**Background**

Freestyle pilots fly acrobatics through video goggles, and crash often. We want to sell them a 5-inch FPV freestyle quadcopter, assembled and wired. The buyer adds propellers, battery and action camera. We expect to build 1,500 a year. We are a small drone maker with an assembly bench. Our suppliers print, cast, mould, machine, cut sheet, bend, die-cut, and make circuit boards.

**Goals**

- Fly 127 mm propellers on M5 shafts, with 12 N of thrust per rotor in bursts.
- Carry a 190 g six-cell pack (22.2 V, 1,100 mAh) and an action camera of up to 160 g.
- Weigh at most 430 g without propellers, pack and action camera.
- Pack into 270 × 240 × 130 mm, propellers off and antennas on.
- Let the pilot set the nose camera anywhere from 15 to 35 degrees up.
- Let the owner replace a broken arm outdoors with hand drivers, leaving boards fixed and wires soldered.
- Give USB-C access to flight settings and video unit with the body closed.
- Show lights to the sides and downward at dusk.
- Report its satellite position.

**Constraints**

- Boards: 30.5 × 30.5 mm pattern, M3.
- Nose camera: 20 mm wide, two M2 holes a side, 5.2 mm apart.
- Video unit: 33.5 × 33.5 × 13 mm, M2 on 25.5 × 25.5 mm.
- Video antennas: two, 100 mm long, on SMA jacks.
- Battery: XT60 plug, two straps 20 × 2 mm.
- Action camera: standard two-finger hinge with M5 thumbscrew.
- Use: outdoors in dry weather, with hard landings on grass.
- Cost: frame and body parts at most €60 a craft, tooling spread over three years.

## Design

## What full thrust asks

Four rotors at 12 N give 48 N. Allowing 370 g for the craft, 190 g for the pack and 160 g for the action camera, that is 48 / 0.72 = 67 m/s². The pack then presses with 0.19 × 67 = 12.7 N, so I design the deck for 15 N. Without the action camera it would be 0.19 × 48 / 0.56 = 16 N, which raises the deck's stress only from 11 to 12 MPa, where phenolic laminate bears about 100. The action camera presses with 0.16 × 67 = 10.7 N. Each arm carries 12 N at its tip, and must come off alone after a crash.

## Fitting a body between the propellers

The propellers seat 33 mm above the ground and the deck's top is at 38.5 mm, so the body stands between the tips.

| Choice | Option | What decides | Verdict |
|---|---|---|---|
| Rotor layout | Square, 215 mm diagonal | 152 mm sides leave 25 mm between tips; the video unit is 33.5 mm wide | out |
| | Square, 170 mm sides | body fits, but the diagonal grows to 240 mm and the arms with it | out |
| | Wide: 170 mm front, 166 mm rear, 134.5 mm fore and aft | 43 and 39 mm between tips, 215 mm diagonal | taken |
| Frame | One plate with its arms | a broken arm means stripping the craft | out |
| | Separate flat arms | lugs for wire covers and a light channel need extra cuts in every arm | out |
| | Moulded arms clamped between two plates | lugs and channel come with the moulding | taken |
| Video antennas | Upright | tops at 31 + 100 = 131 mm, over the limit | out |
| | Leaning 33° back, 10° outward | tops at 117 mm | taken |

Propellers on one side clear each other by 134.5 − 127 = 7.5 mm. The pods round the boards are 45 mm across, so their shoulders slope away under the front tips. The shortest gap there is 3.0 mm at rest.

## Arms that break alone

Each strut is 8 × 6 mm, with a second, thinner brace back to the plates. The rear strut stands 84 mm out. If it carried everything, the moment near the plates would be 12 × 80 = 960 N mm. The section there, less its two light grooves, has I = 121 mm⁴, so the stress is 960 × 3 / 121 = 24 MPa. Glass-filled nylon carries about 100 MPa when moist. Stiffness is the harder matter: alone, at 6 GPa, the strut would lift by about 12 × 84³ / (3 × 6,000 × 121) = 3 mm, which is why it has the brace.

The arm's two faces are alike. Turned over, a left arm is a right one, so two moulds serve four arms.

Three screws hold each arm. It also reaches round one board screw, but with an open fork, so it draws off while the boards stay bolted.

Motor screws tightened on nylon and soft TPU would work loose. They bear on headed metal bushes instead. The heads are 2.5 mm high and the foot's floor is 3 mm, so the washers squeeze the foot by 0.5 mm and keep the arm against the motor.

## Torque at 30,000 rpm

A 127 mm disc giving 12 N needs at least 236 W in the air (T^1.5 / √(2ρA)). At an assumed 60% efficiency that is 393 W, or 393 / 3,142 = 0.125 N m. I take a 2006 outrunner of 1,950 rpm/V, driving directly: 0.07 N m lasting, 0.13 peak. Full thrust is therefore for bursts, with only 4% in hand. A larger motor would have more, but would put its mass at the arm tips. Two 4 × 9 × 4 bearings carry each shaft.

The peak is about 26.5 A a motor (0.13 N m at 4.9 N mm an ampere) and 106 A from the pack; the lasting figure is 56 A. The XT60 takes 180 A and 60 A. At the peak the 1.8 mΩ switches lose about 15 W when hot, so the sides have inlets and open wire notches for the propellers' wash. Dry-weather use allows this.

## A camera that tilts but does not rattle

Milled cheeks tie deck and bottom plate together at the nose. A silicone damper is keyed into each, with the camera between them. The upper screw is the pivot and the lower runs in a curved slot. Two set screws stop the tilt at 10° and 40°.

## Materials, processes and €60

Eighteen moulds at an assumed €2,500, over 4,500 craft, come to €10 a craft. That allows a mould for every moulded part, silicone included, but not waste. Carbon sheet would be stiffer, but dearer; I take phenolic laminate.

| Pieces | Material | Process | What it asks of the shape |
|---|---|---|---|
| Bottom plate, middle plate, deck | phenolic laminate | routed | flat outlines, rounded corners |
| Arms | PA6-GF30 | injection moulded | parting at mid-thickness, 1° draft |
| Action camera mount | PA6-GF30 | injection moulded | one slide for bolt hole and nut pocket |
| Wire covers | PA6 | injection moulded | toes beyond the roof's ends, so no undercut |
| Tail holder, satellite bracket | PA6 | injection moulded | slanting holes drilled in a jig, saving slides |
| Feet, nose bumpers | TPU | injection moulded | a pin forms the bumper's ring |
| Cheeks | aluminium 7075-T6 | milled, anodised | 4 mm thick, tapped in the edges |
| Camera dampers | silicone | pressed | one plug and one flange |
| Side panels, fibre block | PC-ABS | injection moulded | panels drawn sideways, all openings that way |
| Side lenses, diffusers | PC | injection moulded | bonded in with a 0.15 mm gap |
| Battery pads | EPDM | die-cut | 3 mm strip, above the screw heads |
| Three circuit boards | FR4 | etched, reflowed | two of them on the 30.5 mm hole pattern |

Motors, camera, radios, antennas, plug, standoffs and fasteners are bought.

## Wires, light and radio

Three 1.5 mm wires per motor leave under the pods and run beneath snap-on covers. Below them a light fibre lies in the strut and shines down through two slots. Other lights sit behind the side lenses, and the rear fibres also light the chevrons.

The 3.5 mm battery leads pass under the video unit, which stands on 4 mm spacers. The control antenna is at the nose and the video antennas are at the tail.

## Building and mending

1. Fit press nuts, video unit and light board to the middle plate.
2. Clamp the arms between the plates; add standoffs, motors and feet.
3. Wire the tail and screw it on.
4. Fit the speed controller and solder it, then add the flight controller, which covers the solder pads of the battery leads.
5. Fit camera cage, bumpers and panels, then wire covers and deck.

To change an arm, unclip its cover, lift out the fibre, take off the motor and foot, and remove three frame screws. Ease the board screw in the fork by a turn, since it clamps the arm too.

## Check against the brief

| Target | Verdict |
|---|---|
| 127 mm propellers, M5 | fits, with a smallest gap of 3.0 mm to the body at rest; to be tested at full thrust, where I estimate 2.3 mm |
| 12 N per rotor | to be tested: 0.125 N m needed, 0.13 available; if thrust falls short, a larger motor must go in |
| 190 g pack, 160 g camera | to be tested: 16 and 10.7 N |
| 430 g | estimated 370 g; to be weighed |
| 270 × 240 × 130 mm | met: 244 × 214 × 117 mm |
| Tilt 15 to 35° | met: 10 to 40° |
| Arm change | boards and solder stay, but not yet shown: a trial must prove that the fork draws off once its board screw is eased |
| USB-C, body closed | met: two windows in the right panel, 13.4 × 7.4 mm for a 12.35 × 6.5 mm plug |
| Side and downward lights | fitted; brightness to be tested |
| Satellite position | receiver fitted at the tail; reception to be tested |
| Standard interfaces | met: boards 30.5 mm, M3; camera 20 mm, M2 at 5.2 mm; video unit 25.5 mm, M2; SMA; XT60; gaps of 23 × 2.5 and 27 × 3 mm under the deck for the two 20 × 2 mm straps; M5 fork with 3.2 mm gaps |
| Dry weather, hard landings | to be tested |
| €60 | not costed: moulds take €10, so suppliers' prices must show the pieces at €50 or less; phenolic sheet, shared arm moulds and jig drilling serve it |

The weak spots are my own trades:

- Nylon arms are softer than carbon ones. I estimate the rear arms' first bending near 77 Hz, so the gyro's filters must be set on the first craft.
- The speed controller needs the propellers' wash, and must not run at rated current in still air. Propellers jammed in grass after a crash bring it to just that, so a thermistor, not in the model yet, must go beside each motor's switches, and their controller must cut that motor's current back from 90 °C, down to none at 110 °C. This may cost thrust on hot days, and a motor cut to none in flight would bring the craft down. No craft goes to a pilot until the cut-back has been tested in still air with the propellers held, and the switches have been shown to stay clear of 110 °C in hard flight on a hot day.
- There is no fuse or switch; unplugging isolates the craft. Until then a short has no guard. That stays open: the client must say whether a fuse goes into the red lead.
- New battery leads mean lifting out the flight controller.

design.py (build123d, millimetres) builds the pieces and their assembly, and ends with product, the parts list, where each made piece names the folder of its shop programs. Its other words: bodies: what moves as one, the first standing still; joins: how the copies of a body hold; joints: a tree, each at 0 in the pose drawn; holds_by: the pair that keeps a setting, or hand, or load; stops: copies that meet at the end of a range; cables: drawn only; order: each copy with the way it comes from, and how far; show: about six seconds of the product at work; carries: the load of its use; yearly: how many are made in a year; spec: the ratings, loads, sizes and flows of such a product; drives: what moves each axis; tools: tool points with their payload; balances: it walks, flies, swims or balances. Part 1 of 3:

FILE: design.py
"""5-inch FPV freestyle quadcopter, as it leaves the bench: no propellers, battery or action camera fitted."""

import functools
import math

from build123d import *


# x runs to the tail, the left side is -y. Outlines of symmetric pieces list their left half.

# ---- Levels
BOTTOM_Z, BOTTOM_T = 6, 2.5
ARM_T = 6
MIDDLE_T = 2
BAY_H = 20
DECK_T = 2
ARM_Z = BOTTOM_Z + BOTTOM_T
MIDDLE_Z = ARM_Z + ARM_T  # also the motors' seat
BAY_Z = MIDDLE_Z + MIDDLE_T
DECK_Z = BAY_Z + BAY_H
TOP_Z = DECK_Z + DECK_T
DRAFT = 1
M2_CLEAR, TAPPING_CLEAR, M3_CLEAR = 2.3, 2.5, 3.3
PILOT_D = 1.7  # for 2.2 mm tapping screws

# ---- Rotor axes and arms; a heading is the way from the motor to the strut's root
FRONT_MOTOR, FRONT_HEADING = Vector(-68.5, -85), 78.5
REAR_MOTOR, REAR_HEADING = Vector(66, -83), 141
STRUT_W = 8
FRONT_STRUT_L, REAR_STRUT_L = 77, 111.5
FRONT_BRACE_W, REAR_BRACE_W = 3.4, 4.4
FRONT_BRACE = [(-61.5, -82.5), (-17.5, -26), (-28, -17.5), (-46.75, -17)]  # brace, and the tie that closes its triangle
EYE_R, CROTCH_R = 4, 0.8
GROOVE_W, GROOVE_DEPTH = 1.6, 1.2  # the fibre's bed; beside it the strut is solid
FRONT_GROOVE, REAR_GROOVE = (12, 58), (12, 80)
GLOW_SLOT_L, GLOW_SLOT_W, GLOW_PITCH, GLOW_FROM = 6, 1.2, 14, 19  # the fibre shines down through the strut's outer, lightly loaded half
MOTOR_PAD = [(10, -6.5), (7.5, -9.5), (-7, -9.5), (-20.5, -2.6)]
PAD_WINDOW = [(-9.5, -2.6), (-16.5, -0.5)]
MOTOR_PCD, SHAFT_HOLE_D = 16, 7.6  # standard motor base: four M3 on a 16 mm circle
FOOT_WALL, FOOT_FLOOR, FOOT_RIM, FOOT_SKIRT, FOOT_PLAY = 1.3, 3, 5.5, 1.5, 0.15
BUSH_D, BUSH_HOLE, BUSH_COLLAR_D, WASHER_T = 4.2, 4.4, 5.5, 0.5  # the motor screws tighten on metal bushes through foot and arm, not on the plastics
BUSH_COLLAR_H = 2.5  # lower than the foot's floor: the washers squeeze the foot, which keeps the arm pressed against the motor
FOOT_OPEN_X = 4.5  # rim and skirt end where the brace leaves the pad
KEEL_W, KEEL_TOP, KEEL_SOLE = 4, (-18, 4), (-9, -1)  # the skid under each foot
FRONT_COVER, REAR_COVER, COVER_LEAN = (22.5, 54.5), (24.5, 77.5), 8  # from and to, along the strut
COVER_OUTSIDE = [(-5.2, -1.3), (-5.2, 0.8), (-3.8, 2.7), (0, 4.4)]
COVER_INSIDE = [(-4.1, -1.3), (-4.1, 0), (-3, 0), (-3, 1.9), (0, 3.3)]
# A leg at each corner of a cover ends in a toe, which springs under a lug on the strut's side; the legs stand between the lugs
LUG_L, LUG_H, BARB, CLIP_PLAY = 2.4, 1.2, 0.55, 0.2
LEG_W, LEG_DEPTH, LEAD_IN = 3, 5.6, (0.6, 1.2)


def on_strut(motor, heading, along, aside=0, z=0):
    """A point so far along a left strut from its motor, and so far to the left of that way."""
    return motor + Vector(along, aside, z).rotate(Axis.Z, heading)


# ---- Screws through the frame
STACK_X, STACK_PITCH = -31.5, 30.5  # standard stack pattern
FRONT_POST, MIDDLE_POST, REAR_POST = Vector(-54.5, -14.5), Vector(-8.5, -14.5), Vector(39, -12)
FRONT_STACK, REAR_STACK = (Vector(STACK_X + way * STACK_PITCH / 2, -STACK_PITCH / 2) for way in (-1, 1))
FRONT_ROOT_AT, REAR_ROOT_AT = 63.5, 90
FRONT_ROOT, REAR_ROOT = on_strut(FRONT_MOTOR, FRONT_HEADING, FRONT_ROOT_AT), on_strut(REAR_MOTOR, REAR_HEADING, REAR_ROOT_AT)
BRACE_ROOT = Vector(-21, -23.5)  # holds the front brace's elbow between the plates
POSTS, STACK_SCREWS, ROOT_SCREWS = [FRONT_POST, MIDDLE_POST, REAR_POST], [FRONT_STACK, REAR_STACK], [FRONT_ROOT, REAR_ROOT, BRACE_ROOT]
PRESS_NUT_D, PRESS_NUT_HOLE, PRESS_NUT_H, PRESS_NUT_SHANK = 5.6, 4.2, 1.5, 1.5
POST_D, POST_THREAD, POST_CHAMFER = 5, 8, 0.3

# ---- Plates
PLATE_R = 1.5
BOTTOM_OUTLINE = [(-104, -16.2), (-63, -16.2), (-59.5, -19), (-62.5, -33), (-55, -34.5), (-26, -29.5), (-8, -29), (-2, -33.6), (3.4, -26.8), (-3, -21.5), (-3, -14), (2, -9.5), (28, -9.5), (35, -17.5), (43.4, -17.5)]
BOTTOM_SIDE_WINDOW = [(-49.5, -21.5), (-51, -30), (-26, -25.8), (-26, -21.5)]
BOTTOM_WINDOWS = [[(-81, -6.5), (-60, -6.5)], [(-42, -3), (-36, -9), (-30, -9), (-26, -3)], [(2, -2), (6, -5), (26, -5), (30, -2)]]  # the control receiver goes in through the first
DRIVER_NOTCH_D = 5  # the driver reaches the video unit's rear screws
MIDDLE_OUTLINE = [(-79, -10.5), (-60, -10.5), (-58.6, -14), (-61.6, -26.5), (-52.3, -28.5), (-50, -20.5), (-29, -20.5), (-24, -28.5), (-9, -28.5), (-2.8, -33.4), (3.2, -25.8), (0.5, -22), (11, -16.7), (49, -16.7), (52, -15.2), (76, -15.2)]
MIDDLE_WINDOWS = [[(-59, -5), (-52, -5)], [(-41, -3), (-36, -8), (-27, -8), (-22, -3)], [(11, -3), (16, -8), (26, -8), (30, -4)], [(56, -6), (64, -6)]]  # cable way and cooling air
DECK_OUTLINE = [(-89.5, -16.2), (-65, -16.2), (-58, -18), (-52, -18), (-47, -14), (-19, -14), (-11, -18), (-6, -18), (-1, -13.3), (27, -13.3), (35, -15.8), (42.5, -15.8)]
DECK_SLOT_X, DECK_SLOT_L, DECK_SLOT_W = 11, 21, 2.5
BATTERY_PAD = [(-61, -10), (-42, -10), (-38, -6.5), (-19, -6.5), (-11, -9.5), (32, -9.5), (37, -5), (26, -5), (21, -6), (2, -6), (-5, -3), (-56, -3)]
BATTERY_PAD_T, BATTERY_PAD_R = 3, 0.6  # the pack lies well above the deck screws' heads

# ---- Camera cage; side outlines are (x, z)
CHEEK_Y, CHEEK_T, CHEEK_CHAMFER = 11.2, 4, 1.4
SIDE_Y = CHEEK_Y + CHEEK_T  # outer faces of cheeks and tail, on which the side panels lie
CHEEK_OUTLINE = [(-104, ARM_Z), (-114, 17.5), (-108, 31.5), (-90, DECK_Z), (-69, DECK_Z), (-69, 34), (-73, 31.5), (-73, 24), (-61.5, 22), (-61.5, ARM_Z)]
CHEEK_R, WINDOW_R = 1.5, 1.8
CHEEK_WINDOW = [(-105.3, 28.8), (-94, 31.8), (-90, 25), (-94.5, 15), (-103.5, 15), (-109, 19.5)]
CHEEK_SLOTS = [((-86, 20.5), (-78, 25.5)), ((-86.3, 26), (-83.3, 27.3))]
CHEEK_SLOT_W = 3
CHEEK_SCREW_Y = CHEEK_Y + CHEEK_T / 2
CHEEK_TOP_X, CHEEK_FOOT_X, CHEEK_THREAD, CHEEK_HOLE = (-85.5, -76.5), (-90, -71), 4.7, 5.5
PANEL_NOSE_SCREW, PANEL_TAIL_SCREW = (-65.5, 18.5), (45.8, 32)
CAMERA_PIVOT, CAMERA_TILT, TILT_RANGE = Vector(-99.2, 0, 27), 18, (10, 40)
CAMERA_W, CAMERA_SCREW_PITCH = 20, 5.2  # standard 20 mm camera, two M2 a side
LENS_D, GLASS_D, LENS_FRONT, CAMERA_BACK, CAMERA_H = 18.5, 14.5, -8.5, 15, 18
LENS_AXIS_Z = -CAMERA_SCREW_PITCH / 2
# Two set screws stand in from the right cheek; the camera's top meets one and its underside the other
TILT_STOPS = [CAMERA_PIVOT + Vector(x, 0, LENS_AXIS_Z + way * (CAMERA_H / 2 + 1)).rotate(Axis.Y, tilt) for x, way, tilt in zip((9.5, 7.5), (1, -1), TILT_RANGE)]
SLOT_OVERRUN = 3
DAMPER_FLANGE, DAMPER_RECESS, DAMPER_SQUEEZE, DAMPER_HOLE = 1, 1.2, 0.15, 2.05

# ---- Action camera mount: standard three-finger fork with a captive M5 nut; the thumbscrew comes with the camera
MOUNT_OUTLINE = [(-94, -9.4), (-91, -10), (-89.5, -16.2), (-69, -16.2), (-57, -1.5)]
MOUNT_T, MOUNT_SCREW_X, COUNTERSINK_D = 2.5, -60.8, 4.5
FINGER_T, NUT_FINGER_T, FINGER_GAP, FORK_BOLT, FORK_BOLT_D = 3, 4.2, 3.2, (-85, 49), 5.2
FINGER_R, FINGER_FOOT_X, FINGER_HEEL = 6.5, -93, (-72, 43.5)
FORK_BOSS_W, FORK_BOSS_H = 11.5, 1.4
FORK_NUT_AF, FORK_NUT_H, FORK_NUT_PLAY = 8, 2.5, 0.1
FORK_NUT_Y = 1.5 * FINGER_T + FINGER_GAP  # the floor of its pocket
MOUNT_VENTS_X, MOUNT_VENT_L, MOUNT_VENT_W = (-69, -66.3), 10, 1.2

# ---- Nose bumpers, one under each cheek, and the control antenna
T_ANTENNA = Vector(-118.3, 0, 7)
T_SPAN, T_BODY_D, T_SLEEVE_D, T_SLEEVE_L, T_WHIP_D, T_STEM_L, T_STEM_RISE = 48, 4.2, 3, 34, 1.2, 11, 18
BUMPER_W, BUMPER_RING_R, BUMPER_RING_BORE = 4.8, 3.8, 2.8
BUMPER_ARM = [(-118.3, 3.2), (-116, 4), (-108, 4), (-104, 0), (-97.5, 0), (-96, 3.5), (-96, BOTTOM_Z), (-104.2, BOTTOM_Z), (-104.4, 8.4), (-111.5, 14.4), (-118.3, 10.8)]
BUMPER_TAB_X, BUMPER_TAB_W, BUMPER_T = (-104, -86.5), 6, 2.5
BUMPER_PEG, BUMPER_PEG_H = Vector(-100, -CHEEK_SCREW_Y), 2  # with the cheek's screw it keeps the bumper straight

# ---- Side panels; facets are three points (x, outward, z)
PANEL_T, POD_WALL = 1.5, 1.2
PANEL_Y = SIDE_Y + PANEL_T
POD_Y = 22.5
PANEL_FOOT, PANEL_TOP, STRAP_Z = 16.7, 36.3, 34  # two battery straps, 20 x 2, pass under the deck: through the notch over the pod, and inside the flank
PANEL_OUTLINE = [(-95, 10), (-62, 10), (-62, PANEL_FOOT), (49, PANEL_FOOT), (49, PANEL_TOP), (-18, PANEL_TOP), (-20, STRAP_Z), (-43, STRAP_Z), (-45, PANEL_TOP), (-65, PANEL_TOP), (-77.5, 31), (-95, 14.5)]
POD_FRONT, POD_REAR, POD_BROW, POD_SHOULDER, POD_HIP = -50, -10, 35, 29.5, 21  # the shoulder slopes away under the front propellers' tips
POD_NOSE, POD_CORNER = (-77, PANEL_Y, POD_SHOULDER), (POD_FRONT, POD_Y, POD_SHOULDER)
POD_FACETS = {
    "top": [POD_CORNER, (POD_REAR, POD_Y, POD_SHOULDER), (POD_REAR, PANEL_Y, POD_BROW)],
    "bottom": [(POD_FRONT, POD_Y, POD_HIP), (POD_REAR, POD_Y, POD_HIP), (POD_REAR, 19, PANEL_FOOT)],
    "rear": [(POD_REAR, POD_Y, POD_SHOULDER), (POD_REAR, POD_Y, POD_HIP), (-1, PANEL_Y, POD_SHOULDER)],
    "front": [POD_CORNER, (POD_FRONT, POD_Y, POD_HIP), POD_NOSE],
    "lens": [POD_NOSE, (-63, PANEL_Y, POD_BROW), POD_CORNER],
    "chin": [(-77, PANEL_Y, 28.5), (-57, PANEL_Y, PANEL_FOOT), (POD_FRONT, POD_Y, POD_HIP)],
}
POD_RIB, POD_RIB_W, RELIEF = [(-49, 32.1), (-11.5, 32.1)], 1.2, 0.4  # ribs stand so far proud, and grooves lie so deep
FLANK_X, FLANK_Y = (-5, -1, 37, 42.5), 17.5  # behind the pod the wall steps out round the video unit, open above and below
LENS_WINDOW, LENS_R, GATE_FLAT = [(-76.5, 29.7), (-63, 34.5), (-51, 29.8)], 0.5, 0.6
LENS_DIMPLE = [(-68.5, 31), (-63, 33), (-58, 31.2)]
CHEVRON_PITCH, CHEVRON_COUNT, CHEVRON_Z = 7.5, 5, 25.6
CHEVRON = [(0.1, -2.7), (2.2, -2.7), (0.2, 0), (2.2, 2.7), (0.1, 2.7), (-2.1, 0)]
DIFFUSER_L, DIFFUSER_W, DIFFUSER_T, GLUE_GAP = 36, 6.6, 1.1, 0.15
WIRE_NOTCHES, WIRE_NOTCH_Z, NUT_NOTCH_H = [(-56.5, -33), (-30, -4)], 21, 2.8
PANEL_SLOTS = [[(1.5, 30.5), (5.5, 33.4), (11, 33.4)], [(15.5, 33.4), (21, 33.4)], [(5.5, 27), (7.5, 27.8)], [(11, 28.8), (16.5, 29.2)], [(1.5, 20.3), (15, 20.3)], [(-76.5, 17.5), (-71, 22)], [(-90, 13.5), (-87.5, 15.5)]]
PANEL_SLOT_W = 2
AIR_INLET, NOSE_GROOVE, SLIT_W = [(-70, 27.4), (-57.5, 27.6)], [(-84, 20), (-77.5, 26.2)], 1.2
VENT, VENT_SIZE = (23, 26), (6, 9)
SETUP_USB, VIDEO_USB, USB_HOOD = (STACK_X, 29), (29, 27), (13.4, 7.4)  # on the right, for a standard USB-C plug's 12.35 x 6.5 hood

# ---- Tail
TAIL_OUTLINE = [(42.8, BAY_Z), (42.8, TOP_Z), (68.8, TOP_Z), (69.2, BAY_Z)]
TAIL_FIN = [(68, BAY_Z), (68, 22), (73.5, 19.5), (75.5, 18), (75.5, BAY_Z)]
TAIL_WALL, TAIL_LIP_Z, TAIL_LIP_R = 2, 42.5, 1
TAIL_LIP = [(43.1, -7), (46.5, -15), (49.5, -15), (45.8, -6.5)]
TAIL_SCREW, TAIL_BOSS_D, TAIL_HOLE = Vector(67, -12.7), 5.2, 6.5
TAIL_EYE_R, TAIL_EYE_Z, TAIL_EYE_T, TAIL_EYE_PLAY = 3.8, 33.8, 2.5, 0.2  # two eyes slip over the rear standoffs, and tie the tail to the deck
TAIL_FRONT = Plane((TAIL_OUTLINE[0][0], 0, TAIL_EYE_Z), z_dir=Vector(1, 0, 0).rotate(Axis.Y, -4))  # below the eyes the walls' front edges lean back
XT60_X, XT60_SIZE, XT60_H, XT60_PIN_PITCH, XT60_COLLAR, XT60_SLEEVE_Z = 52, (8.2, 15.8), 16, 7.2, 1.5, 31  # standard XT60 plug
XT60_EAR, XT60_EAR_W, XT60_EAR_T, XT60_PLAY, XT60_PILOT = Vector(0, -10.25), 6, 2, 0.15, 5.5  # the ears take the push and pull of plugging
XT60_SEAT_Z, XT60_SCREWS = TAIL_LIP_Z - XT60_EAR_T, [Vector(XT60_X, way * XT60_EAR.Y) for way in (1, -1)]
JACK, ANTENNA_LEAN, ANTENNA_SPLAY = Vector(63.5, -7, 31), 33, 10
SMA_D, SMA_HOLE, SMA_AF, SMA_NUT_H, SMA_PLUG_H = 6.35, 6.5, 8, 1.6, 7.5  # standard SMA bulkhead jack, 1/4-36
JACK_KEY_H, JACK_KEY_PLAY = 2, 0.1  # a rib between the jacks' hexagons keeps them from turning
STEM_D, BOOT_D, BOOT_L, BOOT_RING, CAP_Z = 3.5, 5.4, 17, 7, 80.5
CAP_ROWS, CAP_WALL = [(0, 5.5), (10, 8.5), (15, 8.4), (19.5, 6.3)], 0.8
BRACKET_RIM_AT, BRACKET_W, BRACKET_H, BRACKET_WALL, BRACKET_NOTCH = (83.5, 0, 24.2), 23, 8, 1.2, (7, 3.5)
BRACKET_SCREW, BRACKET_RIB_W, BRACKET_HOLE = Vector(72, -5.6), 4.6, 5.2
GPS_SIZE, TAIL_OUTLET, LEAD_HOLE_D = (20, 20, 6), (16, 6), 6  # cooling air and the satellite receiver's lead leave by the outlet

# ---- Motor 2006: stator 20 x 6, twelve slots, fourteen magnets
BELL_D, BELL_Z, RIM_Z, SEAT_Z, SEAT_D, SHAFT_TOP = 24.5, 5, 15.5, 18.5, 8, 31.5
HUB_D, HUB_Z = 9.6, 16
BASE_D, BASE_T, TUBE_D, TUBE_TOP = 21, 3.5, 10.6, 13.1
STATOR_D, STACK_Z, STACK_H, SLOTS, POLES, AIR_GAP, MAGNET_T = 20, 5.9, 6, 12, 14, 0.2, 1
RING_TOP, SPOKE_PAIRS, SPOKE_W, SPOKE_SPREAD = 12.9, 6, 1, 20
BEARING_D, BEARING_BORE, BEARING_W, BEARING_Z = 9, 4, 4, (1.6, 9.1)
SLEEVE_END = 14
PROP_NUT_Z, PROP_NUT_FLANGE = 25.5, 9.8  # M5 flanged lock nut, parked by its nylon ring on the standard 5 mm shaft; it runs down onto hubs from 5 thick

# ---- Electronics
BOARD_T, BOARD_R, GROMMET_HOLE, GROMMET_D = 1.6, 3.5, 4, 5.5
GROMMET_LOW, GROMMET_HIGH = 1.8, 2.2  # its two flanges; the high ones meet between the boards
GROMMET_H = GROMMET_LOW + BOARD_T + GROMMET_HIGH
ESC_SIZE, FC_SIZE = (40, 39), (38, 38)
GROMMET_Z, BOARD_PITCH = BAY_Z + PRESS_NUT_H, BOARD_T + 2 * GROMMET_HIGH
ESC_Z = GROMMET_Z + GROMMET_LOW
FC_Z = ESC_Z + BOARD_PITCH
CAPACITOR_D, CAPACITOR_L, CAPACITOR_X, LEAD_D, LEAD_PITCH = 10, 12.5, -11.2, 0.6, 5
CAPACITOR_PAD = (8, 5, 0.3)  # foam tape, squeezed to 0.2 under the capacitor
VTX_X, VTX_SIZE, VTX_PITCH = 19, (33.5, 33.5, 13), 25.5  # standard 25.5 mm video unit pattern, and the largest usual case
SPACER_D, VTX_SPACER_H, LIGHT_SPACER_H = 4, 4, 5
VTX_Z = BAY_Z + VTX_SPACER_H
LIGHT_X, LIGHT_SIZE, LIGHT_T, LIGHT_SCREW = -68.5, (22, 21), 1, Vector(-75.5, -7.9)
FIBRE_X, FIBRE_PITCH, FIBRE_D, FIBRE_HOLE = -68.5, 3.4, 1, 1.25
BLOCK_SIZE, BLOCK_WALL, BLOCK_ROOM = (5.8, 16, 4), 1.1, 1.4
RECEIVER_X, RECEIVER_SIZE = -70, (18, 11, 2.6)
MOTOR_PAD_X, MOTOR_PAD_Y, BATTERY_PAD_AT = (2, 6, 10), 17.7, Vector(17.6, 8)  # solder pads, about the stack's centre
MOTOR_PAD_HOLE, BATTERY_SLOT = 1.4, (4.4, 2)
SOCKET_H, SOCKET_PITCH = 1.5, 1  # standard JST SH sockets; the height is their middle's
HARNESS_Y, RECEIVER_SOCKET_Y, LIGHT_SOCKET_Y, VIDEO_SOCKET_Y, GPS_SOCKET_Y, LIGHT_INLET_Y = 5, -6, -5.4, -5, 6.5, -3
MOTOR_WIRE_D, BATTERY_WIRE_D, RIBBON_T, COAX_D, CAMERA_LEAD_D = 1.5, 3.5, 0.8, 1.1, 2
SHRINK_WALL, SHRINK_REACH, LEAD_RISE = 0.5, 6, 25  # heat-shrink tube covers each XT60 cup and the end of its lead, which rises to it


# ================================================================ sketch helpers

UP = (Align.CENTER, Align.CENTER, Align.MIN)


def whole(half):
    """A symmetric outline from its left half."""
    return [*half, *[(x, -y) for x, y in reversed(half) if y]]


def both(points):
    return [Vector(p.X, way * p.Y, p.Z) for p in points for way in (1, -1)]


def outline(points, radius=0):
    with BuildSketch(mode=Mode.PRIVATE) as sketch:
        with BuildLine():
            area = sum(a[0] * b[1] - a[1] * b[0] for a, b in zip(points, [*points[1:], points[0]]))
            Polyline(*(points if area > 0 else points[::-1]), close=True)
        make_face()
        if radius:
            fillet(sketch.vertices(), radius)
    return sketch.sketch


def strip(points, width):
    """A band with round ends along a line of points."""
    with BuildSketch(mode=Mode.PRIVATE) as sketch:
        for a, b in zip(points, points[1:]):
            a, b = Vector(a), Vector(b)
            with Locations((a + b) / 2):
                SlotCenterToCenter((b - a).length, width, rotation=math.degrees(math.atan2((b - a).Y, (b - a).X)))
    return sketch.sketch


def grown(sketch, amount):
    return Face(sketch.face().outer_wire().offset_2d(amount, kind=Kind.INTERSECTION))


def side_plane(outward):
    """The (x, z) plane so far out on the left side; it faces outward."""
    return Plane.XZ.offset(outward)


def mirrored(part):
    with BuildPart() as other:
        add(mirror(part, Plane.XZ, mode=Mode.PRIVATE))
    return other.part


# ================================================================ plates

VTX_SCREWS = both([Vector(VTX_X + way * VTX_PITCH / 2, -VTX_PITCH / 2) for way in (-1, 1)])
CHEEK_FOOT_SCREWS = both([Vector(x, -CHEEK_SCREW_Y) for x in CHEEK_FOOT_X])
MOUNT_SCREWS = [*both([Vector(x, -CHEEK_SCREW_Y) for x in CHEEK_TOP_X]), Vector(MOUNT_SCREW_X, 0)]


def make_bottom_plate():
    with BuildPart() as plate:
        with BuildSketch():
            add(outline(whole(BOTTOM_OUTLINE), PLATE_R))
            for way in (1, -1):
                add(outline([(x, way * y) for x, y in BOTTOM_SIDE_WINDOW], PLATE_R), mode=Mode.SUBTRACT)
            for window in BOTTOM_WINDOWS:
                add(outline(whole(window), PLATE_R), mode=Mode.SUBTRACT)
            with Locations(*VTX_SCREWS[2:]):
                Circle(DRIVER_NOTCH_D / 2, mode=Mode.SUBTRACT)
        extrude(amount=BOTTOM_T)
        with Locations(*both(POSTS + STACK_SCREWS + ROOT_SCREWS)):
            Hole(M3_CLEAR / 2)
        with Locations(*CHEEK_FOOT_SCREWS, *both([BUMPER_PEG])):
            Hole(M2_CLEAR / 2)
    return plate.part


def make_middle_plate():
    with BuildPart() as plate:
        with BuildSketch():
            add(outline(whole(MIDDLE_OUTLINE), PLATE_R))
            for window in MIDDLE_WINDOWS:
                add(outline(whole(window), PLATE_R), mode=Mode.SUBTRACT)
        extrude(amount=MIDDLE_T)
        with Locations(*both(POSTS)):
            Hole(M3_CLEAR / 2)
        with Locations(*both(STACK_SCREWS + ROOT_SCREWS)):
            Hole(PRESS_NUT_HOLE / 2)
        with Locations(*VTX_SCREWS, *both([LIGHT_SCREW])):
            Hole(M2_CLEAR / 2)
        with Locations(*both([TAIL_SCREW, BRACKET_SCREW])):
            Hole(TAPPING_CLEAR / 2)
    return plate.part


def make_deck():
    with BuildPart() as deck:
        with BuildSketch():
            add(outline(whole(DECK_OUTLINE), PLATE_R))
            with Locations((DECK_SLOT_X, 0)):
                SlotOverall(DECK_SLOT_L, DECK_SLOT_W, mode=Mode.SUBTRACT)
        extrude(amount=DECK_T)
        with Locations(*both(POSTS)):
            Hole(M3_CLEAR / 2)
        with Locations(*MOUNT_SCREWS):
            Hole(M2_CLEAR / 2)
    return deck.part


def make_battery_pad():
    with BuildPart() as pad:
        extrude(outline(BATTERY_PAD, BATTERY_PAD_R), amount=BATTERY_PAD_T)
    return pad.part


# ================================================================ arms

MOTOR_SCREWS = [Vector(MOTOR_PCD / 2, 0).rotate(Axis.Z, 45 + 90 * k) for k in range(4)]


def braced_arm(motor, heading, length, brace, brace_w, eyes, holes, fork, groove, cover):
    """Strut, brace and motor pad about the motor's axis. Both faces are alike, so the left arm turned over is the right one."""
    along = Rot(0, 0, heading)
    with BuildSketch(mode=Mode.PRIVATE) as plan:
        add(along * outline(whole(MOTOR_PAD), 1.5))
        add(along * strip([(6, 0), (length, 0)], STRUT_W))
        add(strip([Vector(p) - motor for p in brace], brace_w))
        with Locations(*[eye - motor for eye in eyes]):
            Circle(EYE_R)
    face = plan.sketch.face()
    with BuildPart() as arm:
        extrude(Face(face.outer_wire().offset_2d(CROTCH_R).offset_2d(-CROTCH_R)), amount=ARM_T / 2, dir=(0, 0, 1), taper=DRAFT)
        for window in [*[Face(wire.offset_2d(-CROTCH_R).offset_2d(CROTCH_R)) for wire in face.inner_wires()], (along * outline(whole(PAD_WINDOW), 0.4)).face()]:
            extrude(window, amount=ARM_T / 2, dir=(0, 0, 1), mode=Mode.SUBTRACT)
        extrude(Pos(0, 0, ARM_T / 2) * along * strip([(x, 0) for x in groove], GROOVE_W), amount=-GROOVE_DEPTH, taper=3, mode=Mode.SUBTRACT)
        with BuildSketch(Plane(along)):
            with Locations((GLOW_FROM, 0), (GLOW_FROM + GLOW_PITCH, 0)):
                SlotOverall(GLOW_SLOT_L, GLOW_SLOT_W)
        extrude(amount=ARM_T / 2, mode=Mode.SUBTRACT)
        with BuildSketch(Plane(along)):
            with Locations((sum(cover) / 2, 0)):
                with GridLocations(cover[1] - cover[0] + 2 * CLIP_PLAY + LUG_L, STRUT_W, 2, 2):
                    RectangleRounded(LUG_L, 2 * (BARB - COVER_INSIDE[0][0]) - STRUT_W, 0.3)
        extrude(amount=LUG_H / 2)
        Hole(SHAFT_HOLE_D / 2)
        with Locations(*[p.rotate(Axis.Z, heading) for p in MOTOR_SCREWS]):
            Hole(BUSH_HOLE / 2)
        with Locations(*[p - motor for p in holes]):
            Hole(M3_CLEAR / 2)
        slot = strip([fork - motor, on_strut(fork - motor, heading, STRUT_W)], M3_CLEAR)  # the arm draws off the stack screw, which stays in
        extrude(slot, amount=ARM_T / 2, dir=(0, 0, 1), mode=Mode.SUBTRACT)
        mirror(about=Plane.XY)
    return arm.part


def make_front_arm():
    eyes, holes = [FRONT_POST, FRONT_STACK, BRACE_ROOT], [FRONT_POST, FRONT_ROOT, BRACE_ROOT]
    return braced_arm(FRONT_MOTOR, FRONT_HEADING, FRONT_STRUT_L, FRONT_BRACE, FRONT_BRACE_W, eyes, holes, FRONT_STACK, FRONT_GROOVE, FRONT_COVER)


def make_rear_arm():
    brace = [REAR_MOTOR + (REAR_POST - REAR_MOTOR) * 0.08, REAR_POST]
    return braced_arm(REAR_MOTOR, REAR_HEADING, REAR_STRUT_L, brace, REAR_BRACE_W, [MIDDLE_POST, REAR_POST], [MIDDLE_POST, REAR_POST, REAR_ROOT], REAR_STACK, REAR_GROOVE, REAR_COVER)


def make_foot():
    """A sole under the motor pad, with a guard round it; z = 0 is the arm's underside."""
    pad = grown(outline(whole(MOTOR_PAD), 1.5), FOOT_PLAY)
    rim = grown(pad, FOOT_WALL)
    with BuildPart() as foot:
        extrude(rim, amount=FOOT_RIM, dir=(0, 0, 1), taper=DRAFT)
        extrude(rim, amount=FOOT_FLOOR + FOOT_SKIRT, dir=(0, 0, -1), taper=DRAFT)
        extrude(pad, amount=FOOT_RIM, dir=(0, 0, 1), taper=-DRAFT, mode=Mode.SUBTRACT)
        extrude(Pos(0, 0, -FOOT_FLOOR) * grown(pad, -0.1), amount=FOOT_SKIRT, dir=(0, 0, -1), mode=Mode.SUBTRACT)
        with BuildSketch(Plane.XZ):
            low = -FOOT_FLOOR - FOOT_SKIRT
            add(outline([(FOOT_OPEN_X, 0), (FOOT_OPEN_X - 2, low), (15, low), (15, FOOT_RIM), (FOOT_OPEN_X - 2, FOOT_RIM)]))
        extrude(amount=15, both=True, mode=Mode.SUBTRACT)
        extrude(grown(pad, 0.1), amount=FOOT_FLOOR, dir=(0, 0, -1), taper=DRAFT)
        extrude(grown(outline(whole(PAD_WINDOW), 0.4), -FOOT_PLAY), amount=FOOT_RIM, dir=(0, 0, 1), taper=DRAFT)
        for (x0, x1), z, width in ((KEEL_TOP, -FOOT_FLOOR, KEEL_W), (KEEL_SOLE, -ARM_Z, KEEL_W - 1)):
            with BuildSketch(Plane.XY.offset(z)):
                with Locations(((x0 + x1) / 2, 0)):
                    Rectangle(x1 - x0, width)
        loft()
        with Locations(*MOTOR_SCREWS):
            Hole(BUSH_COLLAR_D / 2)
    return foot.part


def cover_ends(length):
    (_, skirt), (_, ridge) = COVER_OUTSIDE[0], COVER_OUTSIDE[-1]
    with BuildPart(mode=Mode.PRIVATE) as between:
        with BuildSketch(Plane.XZ):
            with Locations((0, skirt)):
                Trapezoid(length, ridge - skirt, 90 - COVER_LEAN, align=(Align.CENTER, Align.MIN))
        extrude(amount=STRUT_W, both=True)
    return between.part


TOE_Z = -(ARM_T + LUG_H) / 2 - 0.05  # the toes' upper faces


def wire_cover(length):
    """A roof over the motor wires, with a leg and a toe at each corner; z = 0 is the arm's top."""
    (outer, skirt), inner, end = COVER_OUTSIDE[0], COVER_INSIDE[0][0], length / 2
    lean = (LEG_DEPTH + skirt) * math.tan(math.radians(DRAFT))
    leg = [(end - LEG_W, skirt), (end - LEG_W + lean, -LEG_DEPTH), (end + LUG_L, -LEG_DEPTH), (end + LUG_L, TOE_Z), (end, TOE_Z), (end, skirt)]
    section = [(outer, skirt), (inner, skirt), (inner, LEAD_IN[1] - LEG_DEPTH), (inner - LEAD_IN[0], -LEG_DEPTH), (outer + lean, -LEG_DEPTH)]
    with BuildPart() as cover:
        with BuildSketch(Plane.YZ):
            add(outline([*COVER_OUTSIDE, *COVER_INSIDE[::-1]]))
        extrude(amount=end, both=True)
        add(cover_ends(length), mode=Mode.INTERSECT)
        with BuildPart():
            extrude(Plane.YZ * outline(section), amount=length, both=True)
            extrude(Plane.XZ * outline(leg), amount=STRUT_W, both=True, mode=Mode.INTERSECT)
            mirror(about=Plane.YZ)
        mirror(about=Plane.XZ)
    return cover.part


def make_front_wire_cover():
    return wire_cover(FRONT_COVER[1] - FRONT_COVER[0])


def make_rear_wire_cover():
    return wire_cover(REAR_COVER[1] - REAR_COVER[0])


# ================================================================ nose

@functools.cache
def make_left_cheek():
    """y = 0 is the inner face."""
    with BuildPart() as cheek:
        with BuildSketch(Plane.XZ):
            add(outline(CHEEK_OUTLINE, CHEEK_R))
        extrude(amount=CHEEK_T)
        for a, b in zip(CHEEK_OUTLINE[:3], CHEEK_OUTLINE[1:4]):  # the bevel along the three leading edges
            a, b = (Vector(x, -CHEEK_T, z) for x, z in (a, b))
            way = (b - a).normalized()
            with BuildSketch(Plane(a - way * 6, x_dir=(0, 1, 0), z_dir=way)):
                Rectangle(CHEEK_CHAMFER * math.sqrt(2), CHEEK_CHAMFER * math.sqrt(2), rotation=45)
            extrude(amount=(b - a).length + 12, mode=Mode.SUBTRACT)
        with BuildSketch(Plane.XZ):
            add(outline(CHEEK_WINDOW, WINDOW_R))
            for slot in CHEEK_SLOTS:
                add(strip(slot, CHEEK_SLOT_W))
            with Locations(PANEL_NOSE_SCREW):
                Circle(1)
        extrude(amount=CHEEK_T, mode=Mode.SUBTRACT)
        with Locations(*[(x, -CHEEK_T / 2, DECK_Z) for x in CHEEK_TOP_X], *[(x, -CHEEK_T / 2, ARM_Z) for x in CHEEK_FOOT_X]):
            Cylinder(1, 2 * CHEEK_THREAD, mode=Mode.SUBTRACT)  # M2
            Cylinder(0.8, 2 * CHEEK_HOLE, mode=Mode.SUBTRACT)
    return cheek.part


def make_right_cheek():
    with BuildPart() as cheek:
        add(mirrored(make_left_cheek()))
        with Locations(Plane.XZ):
            with Locations(*[(p.X, p.Z) for p in TILT_STOPS]):
                Hole(2 / 2)  # M2
    return cheek.part


@functools.cache
def make_left_damper():
    """Keyed into the cheek's window. The upper hole is the camera's pivot; the lower screw swings in the curved slot."""
    window = outline(CHEEK_WINDOW, WINDOW_R)
    pivot = (CAMERA_PIVOT.X, CAMERA_PIVOT.Z)
    swing = CenterArc(pivot, CAMERA_SCREW_PITCH, -90 - TILT_RANGE[1] - SLOT_OVERRUN, TILT_RANGE[1] - TILT_RANGE[0] + 2 * SLOT_OVERRUN)
    slot = Face(swing.offset_2d(DAMPER_HOLE / 2))
    with BuildPart() as damper:
        extrude(Plane.XZ * window, amount=CHEEK_T - DAMPER_RECESS)
        extrude(Plane.XZ * grown(window, DAMPER_FLANGE), amount=CHEEK_Y - CAMERA_W / 2 + DAMPER_SQUEEZE, dir=(0, 1, 0))
        with BuildSketch(Plane.XZ):
            with Locations(pivot):
                Circle(DAMPER_HOLE / 2)
            add(slot)
        extrude(amount=CHEEK_T, both=True, mode=Mode.SUBTRACT)
    return damper.part


def make_right_damper():
    return mirrored(make_left_damper())


def fork_bore():
    """The bolt's hole through the fork, and the nut's pocket in its left finger."""
    bolt = (FORK_BOLT[0], FORK_BOLT[1] - TOP_Z)
    with BuildPart(mode=Mode.PRIVATE) as bore:
        with BuildSketch(side_plane(FORK_NUT_Y)):
            with Locations(bolt):
                RegularPolygon((FORK_NUT_AF + FORK_NUT_PLAY) / 2, 6, major_radius=False)
        extrude(amount=3 * SIDE_Y)
        with BuildSketch(side_plane(FORK_NUT_Y)):
            with Locations(bolt):
                Circle(FORK_BOLT_D / 2 + 0.15)
        extrude(amount=-2 * FORK_NUT_Y - 1, taper=0.5)
    return bore.part


def make_action_camera_mount():
    bolt_x, bolt_z = FORK_BOLT[0], FORK_BOLT[1] - TOP_Z
    heel_x, heel_z = FINGER_HEEL[0], FINGER_HEEL[1] - TOP_Z
    pitch, nut_face = FINGER_T + FINGER_GAP, FORK_NUT_Y - FINGER_T + NUT_FINGER_T
    crown = [(bolt_x + FINGER_R * math.cos(math.radians(a)), bolt_z + FINGER_R * math.sin(math.radians(a))) for a in (52, 110, 168)]
    with BuildSketch(mode=Mode.PRIVATE) as finger:
        with BuildLine():
            Polyline(crown[2], (FINGER_FOOT_X, MOUNT_T), (heel_x + 0.3, MOUNT_T), (heel_x, heel_z), crown[0])
            ThreePointArc(*crown)
        make_face()
    with BuildPart() as mount:
        extrude(outline(whole(MOUNT_OUTLINE), 0.8), amount=MOUNT_T, taper=2)
        for outward, thickness in ((-pitch, FINGER_T), (0, FINGER_T), (nut_face - NUT_FINGER_T / 2, NUT_FINGER_T)):
            with BuildPart():
                extrude(side_plane(outward) * finger.sketch, amount=thickness, both=True)
                with BuildSketch(Plane.YZ.offset(bolt_x)):
                    with Locations((-outward, bolt_z)):
                        Trapezoid(thickness + 2 * bolt_z * math.tan(math.radians(0.6)), 2 * bolt_z, 90 - 0.6)
                extrude(amount=20, both=True, mode=Mode.INTERSECT)
        with BuildPart():  # the boss round the nut
            with BuildSketch(side_plane(nut_face - 0.5)):
                with Locations((bolt_x, bolt_z)):
                    Circle(FORK_BOSS_W / 2)
                    Trapezoid(FORK_BOSS_W + 0.6, bolt_z - MOUNT_T, 87.2, align=(Align.CENTER, Align.MAX))
            extrude(amount=FORK_BOSS_H + 1)
            split(bisect_by=Plane((0, -nut_face - FORK_BOSS_H, bolt_z), z_dir=Vector(0, -1, 0).rotate(Axis.X, -DRAFT)), keep=Keep.BOTTOM)
        add(fork_bore(), mode=Mode.SUBTRACT)
        with BuildSketch():
            with Locations(*[(x, 0) for x in MOUNT_VENTS_X]):
                SlotOverall(MOUNT_VENT_L, MOUNT_VENT_W, rotation=90)
        extrude(amount=MOUNT_T, mode=Mode.SUBTRACT)
        with Locations(*[p + Vector(0, 0, MOUNT_T) for p in MOUNT_SCREWS]):
            CounterSinkHole(M2_CLEAR / 2, COUNTERSINK_D / 2, counter_sink_angle=90)
    return mount.part


def make_nose_bumper():
    """A skid whose tip is a closed ring round the control antenna, on a tab under the bottom plate; y = 0 is its middle."""
    half, lean = BUMPER_W / 2, 10 * math.tan(math.radians(DRAFT))
    with BuildPart() as bumper:
        with BuildSketch(Plane.XZ):
            add(outline(BUMPER_ARM))
            with Locations((T_ANTENNA.X, T_ANTENNA.Z)):
                Circle(BUMPER_RING_R)
                Circle(BUMPER_RING_BORE / 2, mode=Mode.SUBTRACT)
        extrude(amount=BUMPER_W, both=True)
        with BuildSketch(Plane(T_ANTENNA, x_dir=(0, 0, 1), z_dir=(1, 0, 0))):
            add(outline(whole([(-10, lean - half), (0, -half), (10, lean - half)])))
        extrude(amount=30, both=True, mode=Mode.INTERSECT)
        with BuildSketch(Plane.XY.offset(BOTTOM_Z)):
            with Locations((sum(BUMPER_TAB_X) / 2, 0)):
                RectangleRounded(BUMPER_TAB_X[1] - BUMPER_TAB_X[0], BUMPER_TAB_W, 1.5)
        extrude(amount=-BUMPER_T, taper=DRAFT)
        with Locations((BUMPER_PEG.X, 0, BOTTOM_Z)):
            Cone(M2_CLEAR / 2 - 0.05, M2_CLEAR / 2 - 0.2, BUMPER_PEG_H, align=UP)
        with Locations((CHEEK_FOOT_X[0], 0)):
            Hole(M2_CLEAR / 2)
    return bumper.part


# ================================================================ side panels

def facet(name, inset=0):
    """A face of the left pod, moved inward by inset; it faces outward."""
    a, b, c = (Vector(x, -out, z) for x, out, z in POD_FACETS[name])
    normal = (b - a).cross(c - a).normalized()
    return Plane(a, z_dir=normal if normal.Y < 0 else -normal).offset(-inset)


@functools.cache
def pod(inset=0):
    """The bulge round the stack; with an inset, the room in it."""
    with BuildPart(mode=Mode.PRIVATE) as bulge:
        extrude(side_plane(SIDE_Y) * outline(PANEL_OUTLINE), amount=POD_Y - inset - SIDE_Y)
        for name in POD_FACETS:
            split(bisect_by=facet(name, inset), keep=Keep.BOTTOM)
        split(bisect_by=Plane.XY.offset(STRAP_Z - inset if inset else POD_BROW), keep=Keep.BOTTOM)
    return bulge.part


def flank(wall, z0, z1):
    """The step round the video unit; without a wall, the room in it."""
    x0, x1, x2, x3 = FLANK_X
    plan = [(x0, 1 - SIDE_Y), (x0, -SIDE_Y - wall), (x1, -FLANK_Y - wall), (x2, -FLANK_Y - wall), (x3, -SIDE_Y - wall), (x3, 1 - SIDE_Y)]
    with BuildPart(mode=Mode.PRIVATE) as step:
        extrude(Pos(0, 0, z0) * outline(plan), amount=z1 - z0)
    return step.part


def chevrons(play=0):
    with BuildSketch(mode=Mode.PRIVATE) as row:
        with GridLocations(CHEVRON_PITCH, 0, CHEVRON_COUNT, 1):
            add(grown(outline(CHEVRON, 0.3), -play) if play else outline(CHEVRON, 0.3))
    return row.sketch


def panel_openings(windows):
    with BuildSketch(mode=Mode.PRIVATE) as openings:
        add(outline(LENS_WINDOW, LENS_R))
        add(Pos(STACK_X, CHEVRON_Z) * chevrons())
        for slot in PANEL_SLOTS:
            add(strip(slot, PANEL_SLOT_W))
        add(strip(AIR_INLET, SLIT_W))
        for x0, x1 in WIRE_NOTCHES:
            add(outline([(x0, BAY_Z - 2), (x1, BAY_Z - 2), (x1, WIRE_NOTCH_Z), (x0, WIRE_NOTCH_Z)], 1))
        with Locations(*[(nut.X, BAY_Z) for nut in ROOT_SCREWS]):
            RectangleRounded(PRESS_NUT_D + 0.6, 2 * NUT_NOTCH_H, 0.5)  # passes over the press nuts
        for place, size in windows:
            with Locations(place):
                RectangleRounded(*size, 1)
        with Locations(PANEL_NOSE_SCREW, PANEL_TAIL_SCREW):
            Circle(M2_CLEAR / 2)
    return openings.sketch


@functools.cache
def post_reliefs():
    """Notches in the panel's rim, by which the two forward standoffs locate it."""
    with BuildPart(mode=Mode.PRIVATE) as reliefs:
        with BuildSketch(Plane.XY.offset(BAY_Z)):
            for post in POSTS[:2]:
                with Locations(post):
                    Circle(POST_D / 2 + 0.3)
        extrude(amount=BAY_H)
    return reliefs.part


def panel_shell(*windows):
    with BuildPart() as panel:
        extrude(side_plane(SIDE_Y) * outline(PANEL_OUTLINE), amount=PANEL_T)
        add(pod())
        add(flank(PANEL_T, PANEL_FOOT, PANEL_TOP))
        with BuildPart():
            extrude(side_plane(PANEL_Y) * strip(POD_RIB, POD_RIB_W), amount=POD_Y - PANEL_Y)
            split(bisect_by=facet("top", -RELIEF), keep=Keep.BOTTOM)
        add(pod(POD_WALL), mode=Mode.SUBTRACT)
        add(flank(0, 0, TOP_Z), mode=Mode.SUBTRACT)
        add(post_reliefs(), mode=Mode.SUBTRACT)
        extrude(side_plane(PANEL_Y) * strip(NOSE_GROOVE, SLIT_W), amount=-RELIEF, mode=Mode.SUBTRACT)
        extrude(side_plane(SIDE_Y) * panel_openings(windows), amount=POD_Y, mode=Mode.SUBTRACT)
    return panel.part


def make_left_side_panel():
    return panel_shell((VENT, VENT_SIZE))


def make_right_side_panel():
    return mirrored(panel_shell((SETUP_USB, USB_HOOD), (VIDEO_USB, USB_HOOD[::-1])))


@functools.cache
def make_left_side_lens():
    with BuildPart() as lens:
        extrude(side_plane(SIDE_Y - 2) * grown(outline(LENS_WINDOW, LENS_R), -GLUE_GAP), amount=POD_Y, dir=(0, -1, 0))
        split(bisect_by=facet("lens"), keep=Keep.BOTTOM)
        split(bisect_by=facet("lens", POD_WALL), keep=Keep.TOP)
        with BuildPart(mode=Mode.SUBTRACT):
            extrude(side_plane(SIDE_Y) * outline(LENS_DIMPLE, LENS_R / 2), amount=POD_Y, dir=(0, -1, 0))
            split(bisect_by=facet("lens", RELIEF / 2), keep=Keep.TOP)
        split(bisect_by=Plane.YZ.offset(lens.part.bounding_box().max.X - GATE_FLAT), keep=Keep.BOTTOM)  # room for the gate's stub
    return lens.part


def make_right_side_lens():
    return mirrored(make_left_side_lens())


@functools.cache
def make_left_diffuser():
    """Lies inside the pod's wall, z = 0; its five studs fill the slots."""
    with BuildPart() as diffuser:
        with BuildSketch():
            RectangleRounded(DIFFUSER_L, DIFFUSER_W, 1)
        extrude(amount=-DIFFUSER_T)
        extrude(chevrons(GLUE_GAP), amount=POD_WALL, dir=(0, 0, 1))
    return diffuser.part


def make_right_diffuser():
    """The left one, notched for the USB plug; it lies turned over."""
    with BuildPart() as diffuser:
        add(make_left_diffuser())
        with BuildSketch():
            with Locations((SETUP_USB[0] - STACK_X, CHEVRON_Z - SETUP_USB[1])):
                RectangleRounded(*USB_HOOD, 1)
        extrude(amount=POD_WALL, both=True, mode=Mode.SUBTRACT)
    return diffuser.part


# ================================================================ tail

def jack_plane(side):
    """The tail's top at an antenna jack (side 1: left); it faces along the antenna."""
    way = Vector(0, 0, 1).rotate(Axis.X, side * ANTENNA_SPLAY).rotate(Axis.Y, ANTENNA_LEAN)
    return Plane((JACK.X, side * JACK.Y, JACK.Z), x_dir=Vector(1, 0, 0).rotate(Axis.Y, ANTENNA_LEAN), z_dir=way)


def xt60_outline(grow=0):
    l, w = XT60_SIZE[0] / 2, XT60_SIZE[1] / 2
    shape = outline([(-l, -w), (l, -w), (l, w - 2.6), (l - 2.6, w), (2.6 - l, w), (-l, w - 2.6)], 0.5)
    return grown(shape, grow) if grow else shape.face()


@functools.cache
def tail_body(inset=0, slope_inset=0):
    """The tail's outside; with insets, the room in it, open below and to the front."""
    (x0, z0), (x1, z1), (x2, _), (x3, _) = TAIL_OUTLINE
    side = [(x0 - inset, z0), (x1 - inset, z1 - inset), (x2 - inset, z1 - inset), (x3 - inset, z0)]
    half = SIDE_Y - inset
    with BuildPart(mode=Mode.PRIVATE) as body:
        extrude(Plane.XZ * outline(side), amount=half, both=True)
        with BuildSketch(Plane.YZ.offset(JACK.X)):
            with Locations((0, BAY_Z)):
                Trapezoid(2 * half, BAY_H + DECK_T, 90 - 0.6, align=(Align.CENTER, Align.MIN))
        extrude(amount=30, both=True, mode=Mode.INTERSECT)
        for way in (1, -1):
            split(bisect_by=jack_plane(way).offset(-max(inset, slope_inset)), keep=Keep.BOTTOM)
    return body.part


def tail_outlet():
    """The notch in the foot of the tail's rear wall."""
    with BuildPart(mode=Mode.PRIVATE) as notch:
        with BuildSketch(Plane.YZ.offset(TAIL_OUTLINE[-1][0] + 1)):
            with Locations((0, BAY_Z)):
                Trapezoid(*TAIL_OUTLET, 85, align=(Align.CENTER, Align.MIN))
        extrude(amount=-2 * TAIL_WALL)
    return notch.part


@functools.cache
def tail_moulding():
    """The tail holder as it leaves the mould."""
    with BuildPart(mode=Mode.PRIVATE) as inner:
        with BuildPart():  # the jacks' key
            add(tail_body(TAIL_WALL / 2))
            add(tail_body(0, TAIL_WALL + JACK_KEY_H), mode=Mode.SUBTRACT)
            for side in (1, -1):
                jack = jack_plane(side)
                split(bisect_by=Plane(jack.origin, z_dir=side * jack.y_dir).offset(SMA_AF / 2 + JACK_KEY_PLAY), keep=Keep.TOP)
        for screw in both([TAIL_SCREW]):
            with BuildSketch(Plane.XY.offset(TOP_Z - 1)):
                with Locations((screw.X, screw.Y)):
                    RectangleRounded(TAIL_BOSS_D + 0.1, TAIL_BOSS_D, 1)
            extrude(amount=BAY_Z - TOP_Z + 1, taper=0.6)
        with BuildSketch(Plane.XY.offset(TOP_Z - 1)):  # bosses for the side panels' screws
            with Locations(*both([Vector(PANEL_TAIL_SCREW[0] - 0.5, TAIL_SCREW.Y + 0.5)])):
                Rectangle(TAIL_BOSS_D + 1, TAIL_BOSS_D)
        extrude(amount=PANEL_TAIL_SCREW[1] - TAIL_BOSS_D / 2 - TOP_Z + 1, taper=0.6)
        extrude(Pos(XT60_X, 0, TOP_Z) * xt60_outline(XT60_COLLAR), amount=TOP_Z - XT60_SLEEVE_Z, dir=(0, 0, -1), taper=DRAFT)
        with BuildSketch(Plane.XY.offset(TOP_Z)):
            with Locations((XT60_X, 0)):
                Rectangle(TAIL_BOSS_D, 2 * SIDE_Y)
        extrude(amount=XT60_SLEEVE_Z + 1 - TOP_Z, taper=DRAFT)
    with BuildPart() as tail:
        add(tail_body())
        add(tail_body(TAIL_WALL).cut(inner.part), mode=Mode.SUBTRACT)
        split(bisect_by=TAIL_FRONT, keep=Keep.TOP)
        for way in (1, -1):
            extrude(side_plane(way * (SIDE_Y - 0.1 - TAIL_WALL / 2)) * outline(TAIL_FIN), amount=TAIL_WALL / 2 - 0.1, both=True)
        with BuildPart():
            extrude(Pos(0, 0, TOP_Z - 1.5) * outline(whole(TAIL_LIP)), amount=TAIL_LIP_Z - TOP_Z + 1.5, dir=(0, 0, 1), taper=2)
            fillet(faces().sort_by(Axis.Z)[-1].edges(), TAIL_LIP_R)
        with BuildSketch(Plane.XY.offset(TAIL_EYE_Z)):
            with Locations(*both([REAR_POST])):
                Circle(TAIL_EYE_R)
                Rectangle(PANEL_TAIL_SCREW[0] - REAR_POST.X, TAIL_BOSS_D - 0.6, align=(Align.MIN, Align.CENTER))
                Circle((POST_D + TAIL_EYE_PLAY) / 2, mode=Mode.SUBTRACT)
        extrude(amount=TAIL_EYE_T)
        with BuildSketch(Plane.XY.offset(TOP_Z - 4)):
            with Locations((XT60_X, 0)):
                add(xt60_outline(XT60_COLLAR - 0.05))
                SlotCenterToCenter(-2 * XT60_EAR.Y, TAIL_BOSS_D - 0.2, rotation=90)
        extrude(amount=XT60_SEAT_Z - TOP_Z + 4, taper=DRAFT)
        extrude(Pos(XT60_X, 0, XT60_SLEEVE_Z) * xt60_outline(XT60_PLAY), amount=XT60_SEAT_Z - XT60_SLEEVE_Z, dir=(0, 0, 1), mode=Mode.SUBTRACT)
        with Locations(*[p + Vector(0, 0, XT60_SEAT_Z) for p in XT60_SCREWS]):
            Cylinder(PILOT_D / 2, 2 * XT60_PILOT, mode=Mode.SUBTRACT)
        with Locations(*[p + Vector(0, 0, BAY_Z) for p in both([TAIL_SCREW])]):
            Cylinder(PILOT_D / 2, 2 * TAIL_HOLE, mode=Mode.SUBTRACT)
        add(tail_outlet(), mode=Mode.SUBTRACT)
    return tail.part


def make_tail_holder():
    with BuildPart() as tail:
        add(tail_moulding())
        with Locations(jack_plane(1), jack_plane(-1)):
            Cylinder(SMA_HOLE / 2, 2 * TAIL_WALL + 1, mode=Mode.SUBTRACT)
        with Locations(side_plane(SIDE_Y), side_plane(-SIDE_Y)):
            with Locations(PANEL_TAIL_SCREW):
                Cylinder(PILOT_D / 2, 2 * TAIL_HOLE, mode=Mode.SUBTRACT)
    return tail.part

BRACKET_FLOOR = Plane(BRACKET_RIM_AT, x_dir=Vector(1, 0, 0).rotate(Axis.Y, ANTENNA_LEAN), z_dir=Vector(0, 0, 1).rotate(Axis.Y, ANTENNA_LEAN)).offset(-BRACKET_H)


@functools.cache
def bracket_moulding():
    """A tray that leans like the antennas, so that it faces the sky in forward flight, on two ribs. z = 0 is the tray's underside."""
    toe, heel = BRACKET_FLOOR.from_local_coords((0.3 - BRACKET_W / 2, 0, 0)), BRACKET_FLOOR.origin
    rib = [toe, Vector(toe.X, 0, BAY_Z), heel + (toe - heel) * ((BAY_Z - heel.Z) / (toe.Z - heel.Z))]
    rib = [(p.X, p.Z) for p in map(BRACKET_FLOOR.to_local_coords, rib)]
    with BuildPart() as bracket:
        with BuildSketch():
            RectangleRounded(BRACKET_W, BRACKET_W, 1.5)
        extrude(amount=BRACKET_H, taper=0.6)
        with BuildSketch(Plane.XY.offset(BRACKET_H)):
            RectangleRounded(BRACKET_W - 2 * BRACKET_WALL, BRACKET_W - 2 * BRACKET_WALL, 0.6)
        extrude(amount=BRACKET_WALL - BRACKET_H, taper=0.6, mode=Mode.SUBTRACT)
        with BuildSketch(Plane.XZ):
            with Locations((0, BRACKET_H)):
                Trapezoid(BRACKET_NOTCH[0], BRACKET_NOTCH[1], 75, rotation=180, align=(Align.CENTER, Align.MIN))
        extrude(amount=BRACKET_W, both=True, mode=Mode.SUBTRACT)
        for way in (1, -1):
            with BuildPart():
                extrude(side_plane(way * BRACKET_SCREW.Y) * outline(rib), amount=BRACKET_RIB_W, both=True)
                with BuildSketch(Plane.YZ):
                    with Locations((-way * BRACKET_SCREW.Y, 0)):
                        Trapezoid(BRACKET_RIB_W, BRACKET_H, 90 - 0.6, rotation=180, align=(Align.CENTER, Align.MIN))
                extrude(amount=BRACKET_W, both=True, mode=Mode.INTERSECT)
        with Locations((-3, 0)):
            Hole(LEAD_HOLE_D / 2)
    return bracket.part


def make_satellite_receiver_bracket():
    with BuildPart() as bracket:
        add(bracket_moulding())
        with Locations(*[Location(BRACKET_FLOOR).inverse() * Pos(p.X, p.Y, BAY_Z) for p in both([BRACKET_SCREW])]):
            Cylinder(PILOT_D / 2, BRACKET_HOLE, align=UP, mode=Mode.SUBTRACT)
    return bracket.part


# ================================================================ boards

def stack_board(size):
    with BuildPart() as board:
        with BuildSketch():
            RectangleRounded(*size, BOARD_R)
            with GridLocations(STACK_PITCH, STACK_PITCH, 2, 2):
                Circle(GROMMET_HOLE / 2, mode=Mode.SUBTRACT)
        extrude(amount=BOARD_T)
    return board.part


def make_speed_controller_board():
    with BuildPart() as board:
        add(stack_board(ESC_SIZE))
        with BuildSketch():
            with Locations(*both([BATTERY_PAD_AT])):
                SlotOverall(*BATTERY_SLOT, rotation=90)
        extrude(amount=BOARD_T, mode=Mode.SUBTRACT)
        with Locations(*both([Vector(way * x, MOTOR_PAD_Y) for x in MOTOR_PAD_X for way in (-1, 1)])):
            Hole(MOTOR_PAD_HOLE / 2)
    return board.part


def make_flight_controller_board():
    return stack_board(FC_SIZE)


def make_light_board():
    with BuildPart() as board:
        with BuildSketch():
            RectangleRounded(*LIGHT_SIZE, 1.5)
            with Locations(*both([LIGHT_SCREW - Vector(LIGHT_X, 0)])):
                Circle(1.1, mode=Mode.SUBTRACT)
        extrude(amount=LIGHT_T)
    return board.part


def make_fibre_block():
    """Holds the ends of the four fibres over their LEDs."""
    length, width, height = BLOCK_SIZE
    with BuildPart() as block:
        with BuildSketch():
            RectangleRounded(length, width, 1)
        extrude(amount=height, taper=DRAFT)
        with BuildSketch():
            RectangleRounded(length - 2 * BLOCK_WALL, width - 2 * BLOCK_WALL, 0.4)
        extrude(amount=BLOCK_ROOM, taper=DRAFT, mode=Mode.SUBTRACT)
        with GridLocations(0, FIBRE_PITCH, 1, 4):
            Hole(FIBRE_HOLE / 2)
    return block.part


# ================================================================ bought: motors
# z = 0 is the seat on the arm; the leads leave along +x.

MAGNET_R = STATOR_D / 2 + AIR_GAP


def ring(outer, inner, z0, z1):
    with BuildPart(mode=Mode.PRIVATE) as part:
        with BuildSketch(Plane.XY.offset(z0)):
            Circle(outer / 2)
            Circle(inner / 2, mode=Mode.SUBTRACT)
        extrude(amount=z1 - z0)
    return part.part


def make_motor_base():
    with BuildPart() as base:
        with BuildSketch():
            Circle(BASE_D / 2)
            with PolarLocations(BASE_D / 2, 4):
                Circle(4, mode=Mode.SUBTRACT)
        extrude(amount=BASE_T)
        Cylinder(TUBE_D / 2, TUBE_TOP, align=UP)
        Hole(BEARING_D / 2 - 0.6)
        Cylinder(BEARING_D / 2, BEARING_Z[0] + BEARING_W, align=UP, mode=Mode.SUBTRACT)
        with Locations((0, 0, BEARING_Z[1])):
            Cylinder(BEARING_D / 2, BEARING_W, align=UP, mode=Mode.SUBTRACT)
        with Locations(*MOTOR_SCREWS):
            Hole(3 / 2)
    return base.part


TOOTH_W, YOKE_R, SHOE_R = 2, 6.4, 9.3


def make_motor_stator_core():
    with BuildPart() as core:
        with BuildSketch(Plane.XY.offset(STACK_Z)):
            Circle(STATOR_D / 2)
            Circle(SHOE_R, mode=Mode.SUBTRACT)
            with PolarLocations(SHOE_R, SLOTS, 180 / SLOTS):
                Rectangle(2, 1.2, mode=Mode.SUBTRACT)
            Circle(YOKE_R)
            with PolarLocations((YOKE_R + SHOE_R) / 2, SLOTS):
                Rectangle(SHOE_R - YOKE_R + 0.6, TOOTH_W)
            Circle(TUBE_D / 2, mode=Mode.SUBTRACT)
        extrude(amount=STACK_H)
    return core.part


def make_motor_windings():
    """Twelve coils, the ring of their links below, and the stub of the three leads."""
    with BuildPart() as windings:
        for k in range(SLOTS):
            with BuildSketch(Plane.YZ.rotated((0, 0, 360 / SLOTS * k)).offset(YOKE_R + 0.1)):
                with Locations((0, STACK_Z + STACK_H / 2)):
                    RectangleRounded(3.4, STACK_H + 2.8, 1.2)
                    Rectangle(TOOTH_W, STACK_H, mode=Mode.SUBTRACT)
            extrude(amount=SHOE_R - YOKE_R - 0.3)
        add(ring(2 * SHOE_R - 2, 2 * YOKE_R + 1.4, BASE_T + 0.6, STACK_Z - 1))
        with Locations((YOKE_R + 1.4, 0, 1)):
            Box(1.2, 3.6, BASE_T, align=UP)
    return windings.part


def make_motor_lead_sleeve():
    with BuildPart() as sleeve:
        with BuildSketch(Plane.YZ.offset(YOKE_R + 2)):
            with Locations((0, 1.3)):
                SlotOverall(5.4, 2.2)
        extrude(amount=SLEEVE_END - YOKE_R - 2)
    return sleeve.part


def make_motor_bearing():
    with BuildPart() as bearing:
        add(ring(BEARING_D, BEARING_BORE + 0.04, 0, BEARING_W))
        for z in (0, BEARING_W - 0.25):
            add(ring(BEARING_D - 1.2, BEARING_BORE + 1.4, z, z + 0.25), mode=Mode.SUBTRACT)  # the shields lie below the rings' faces
    return bearing.part
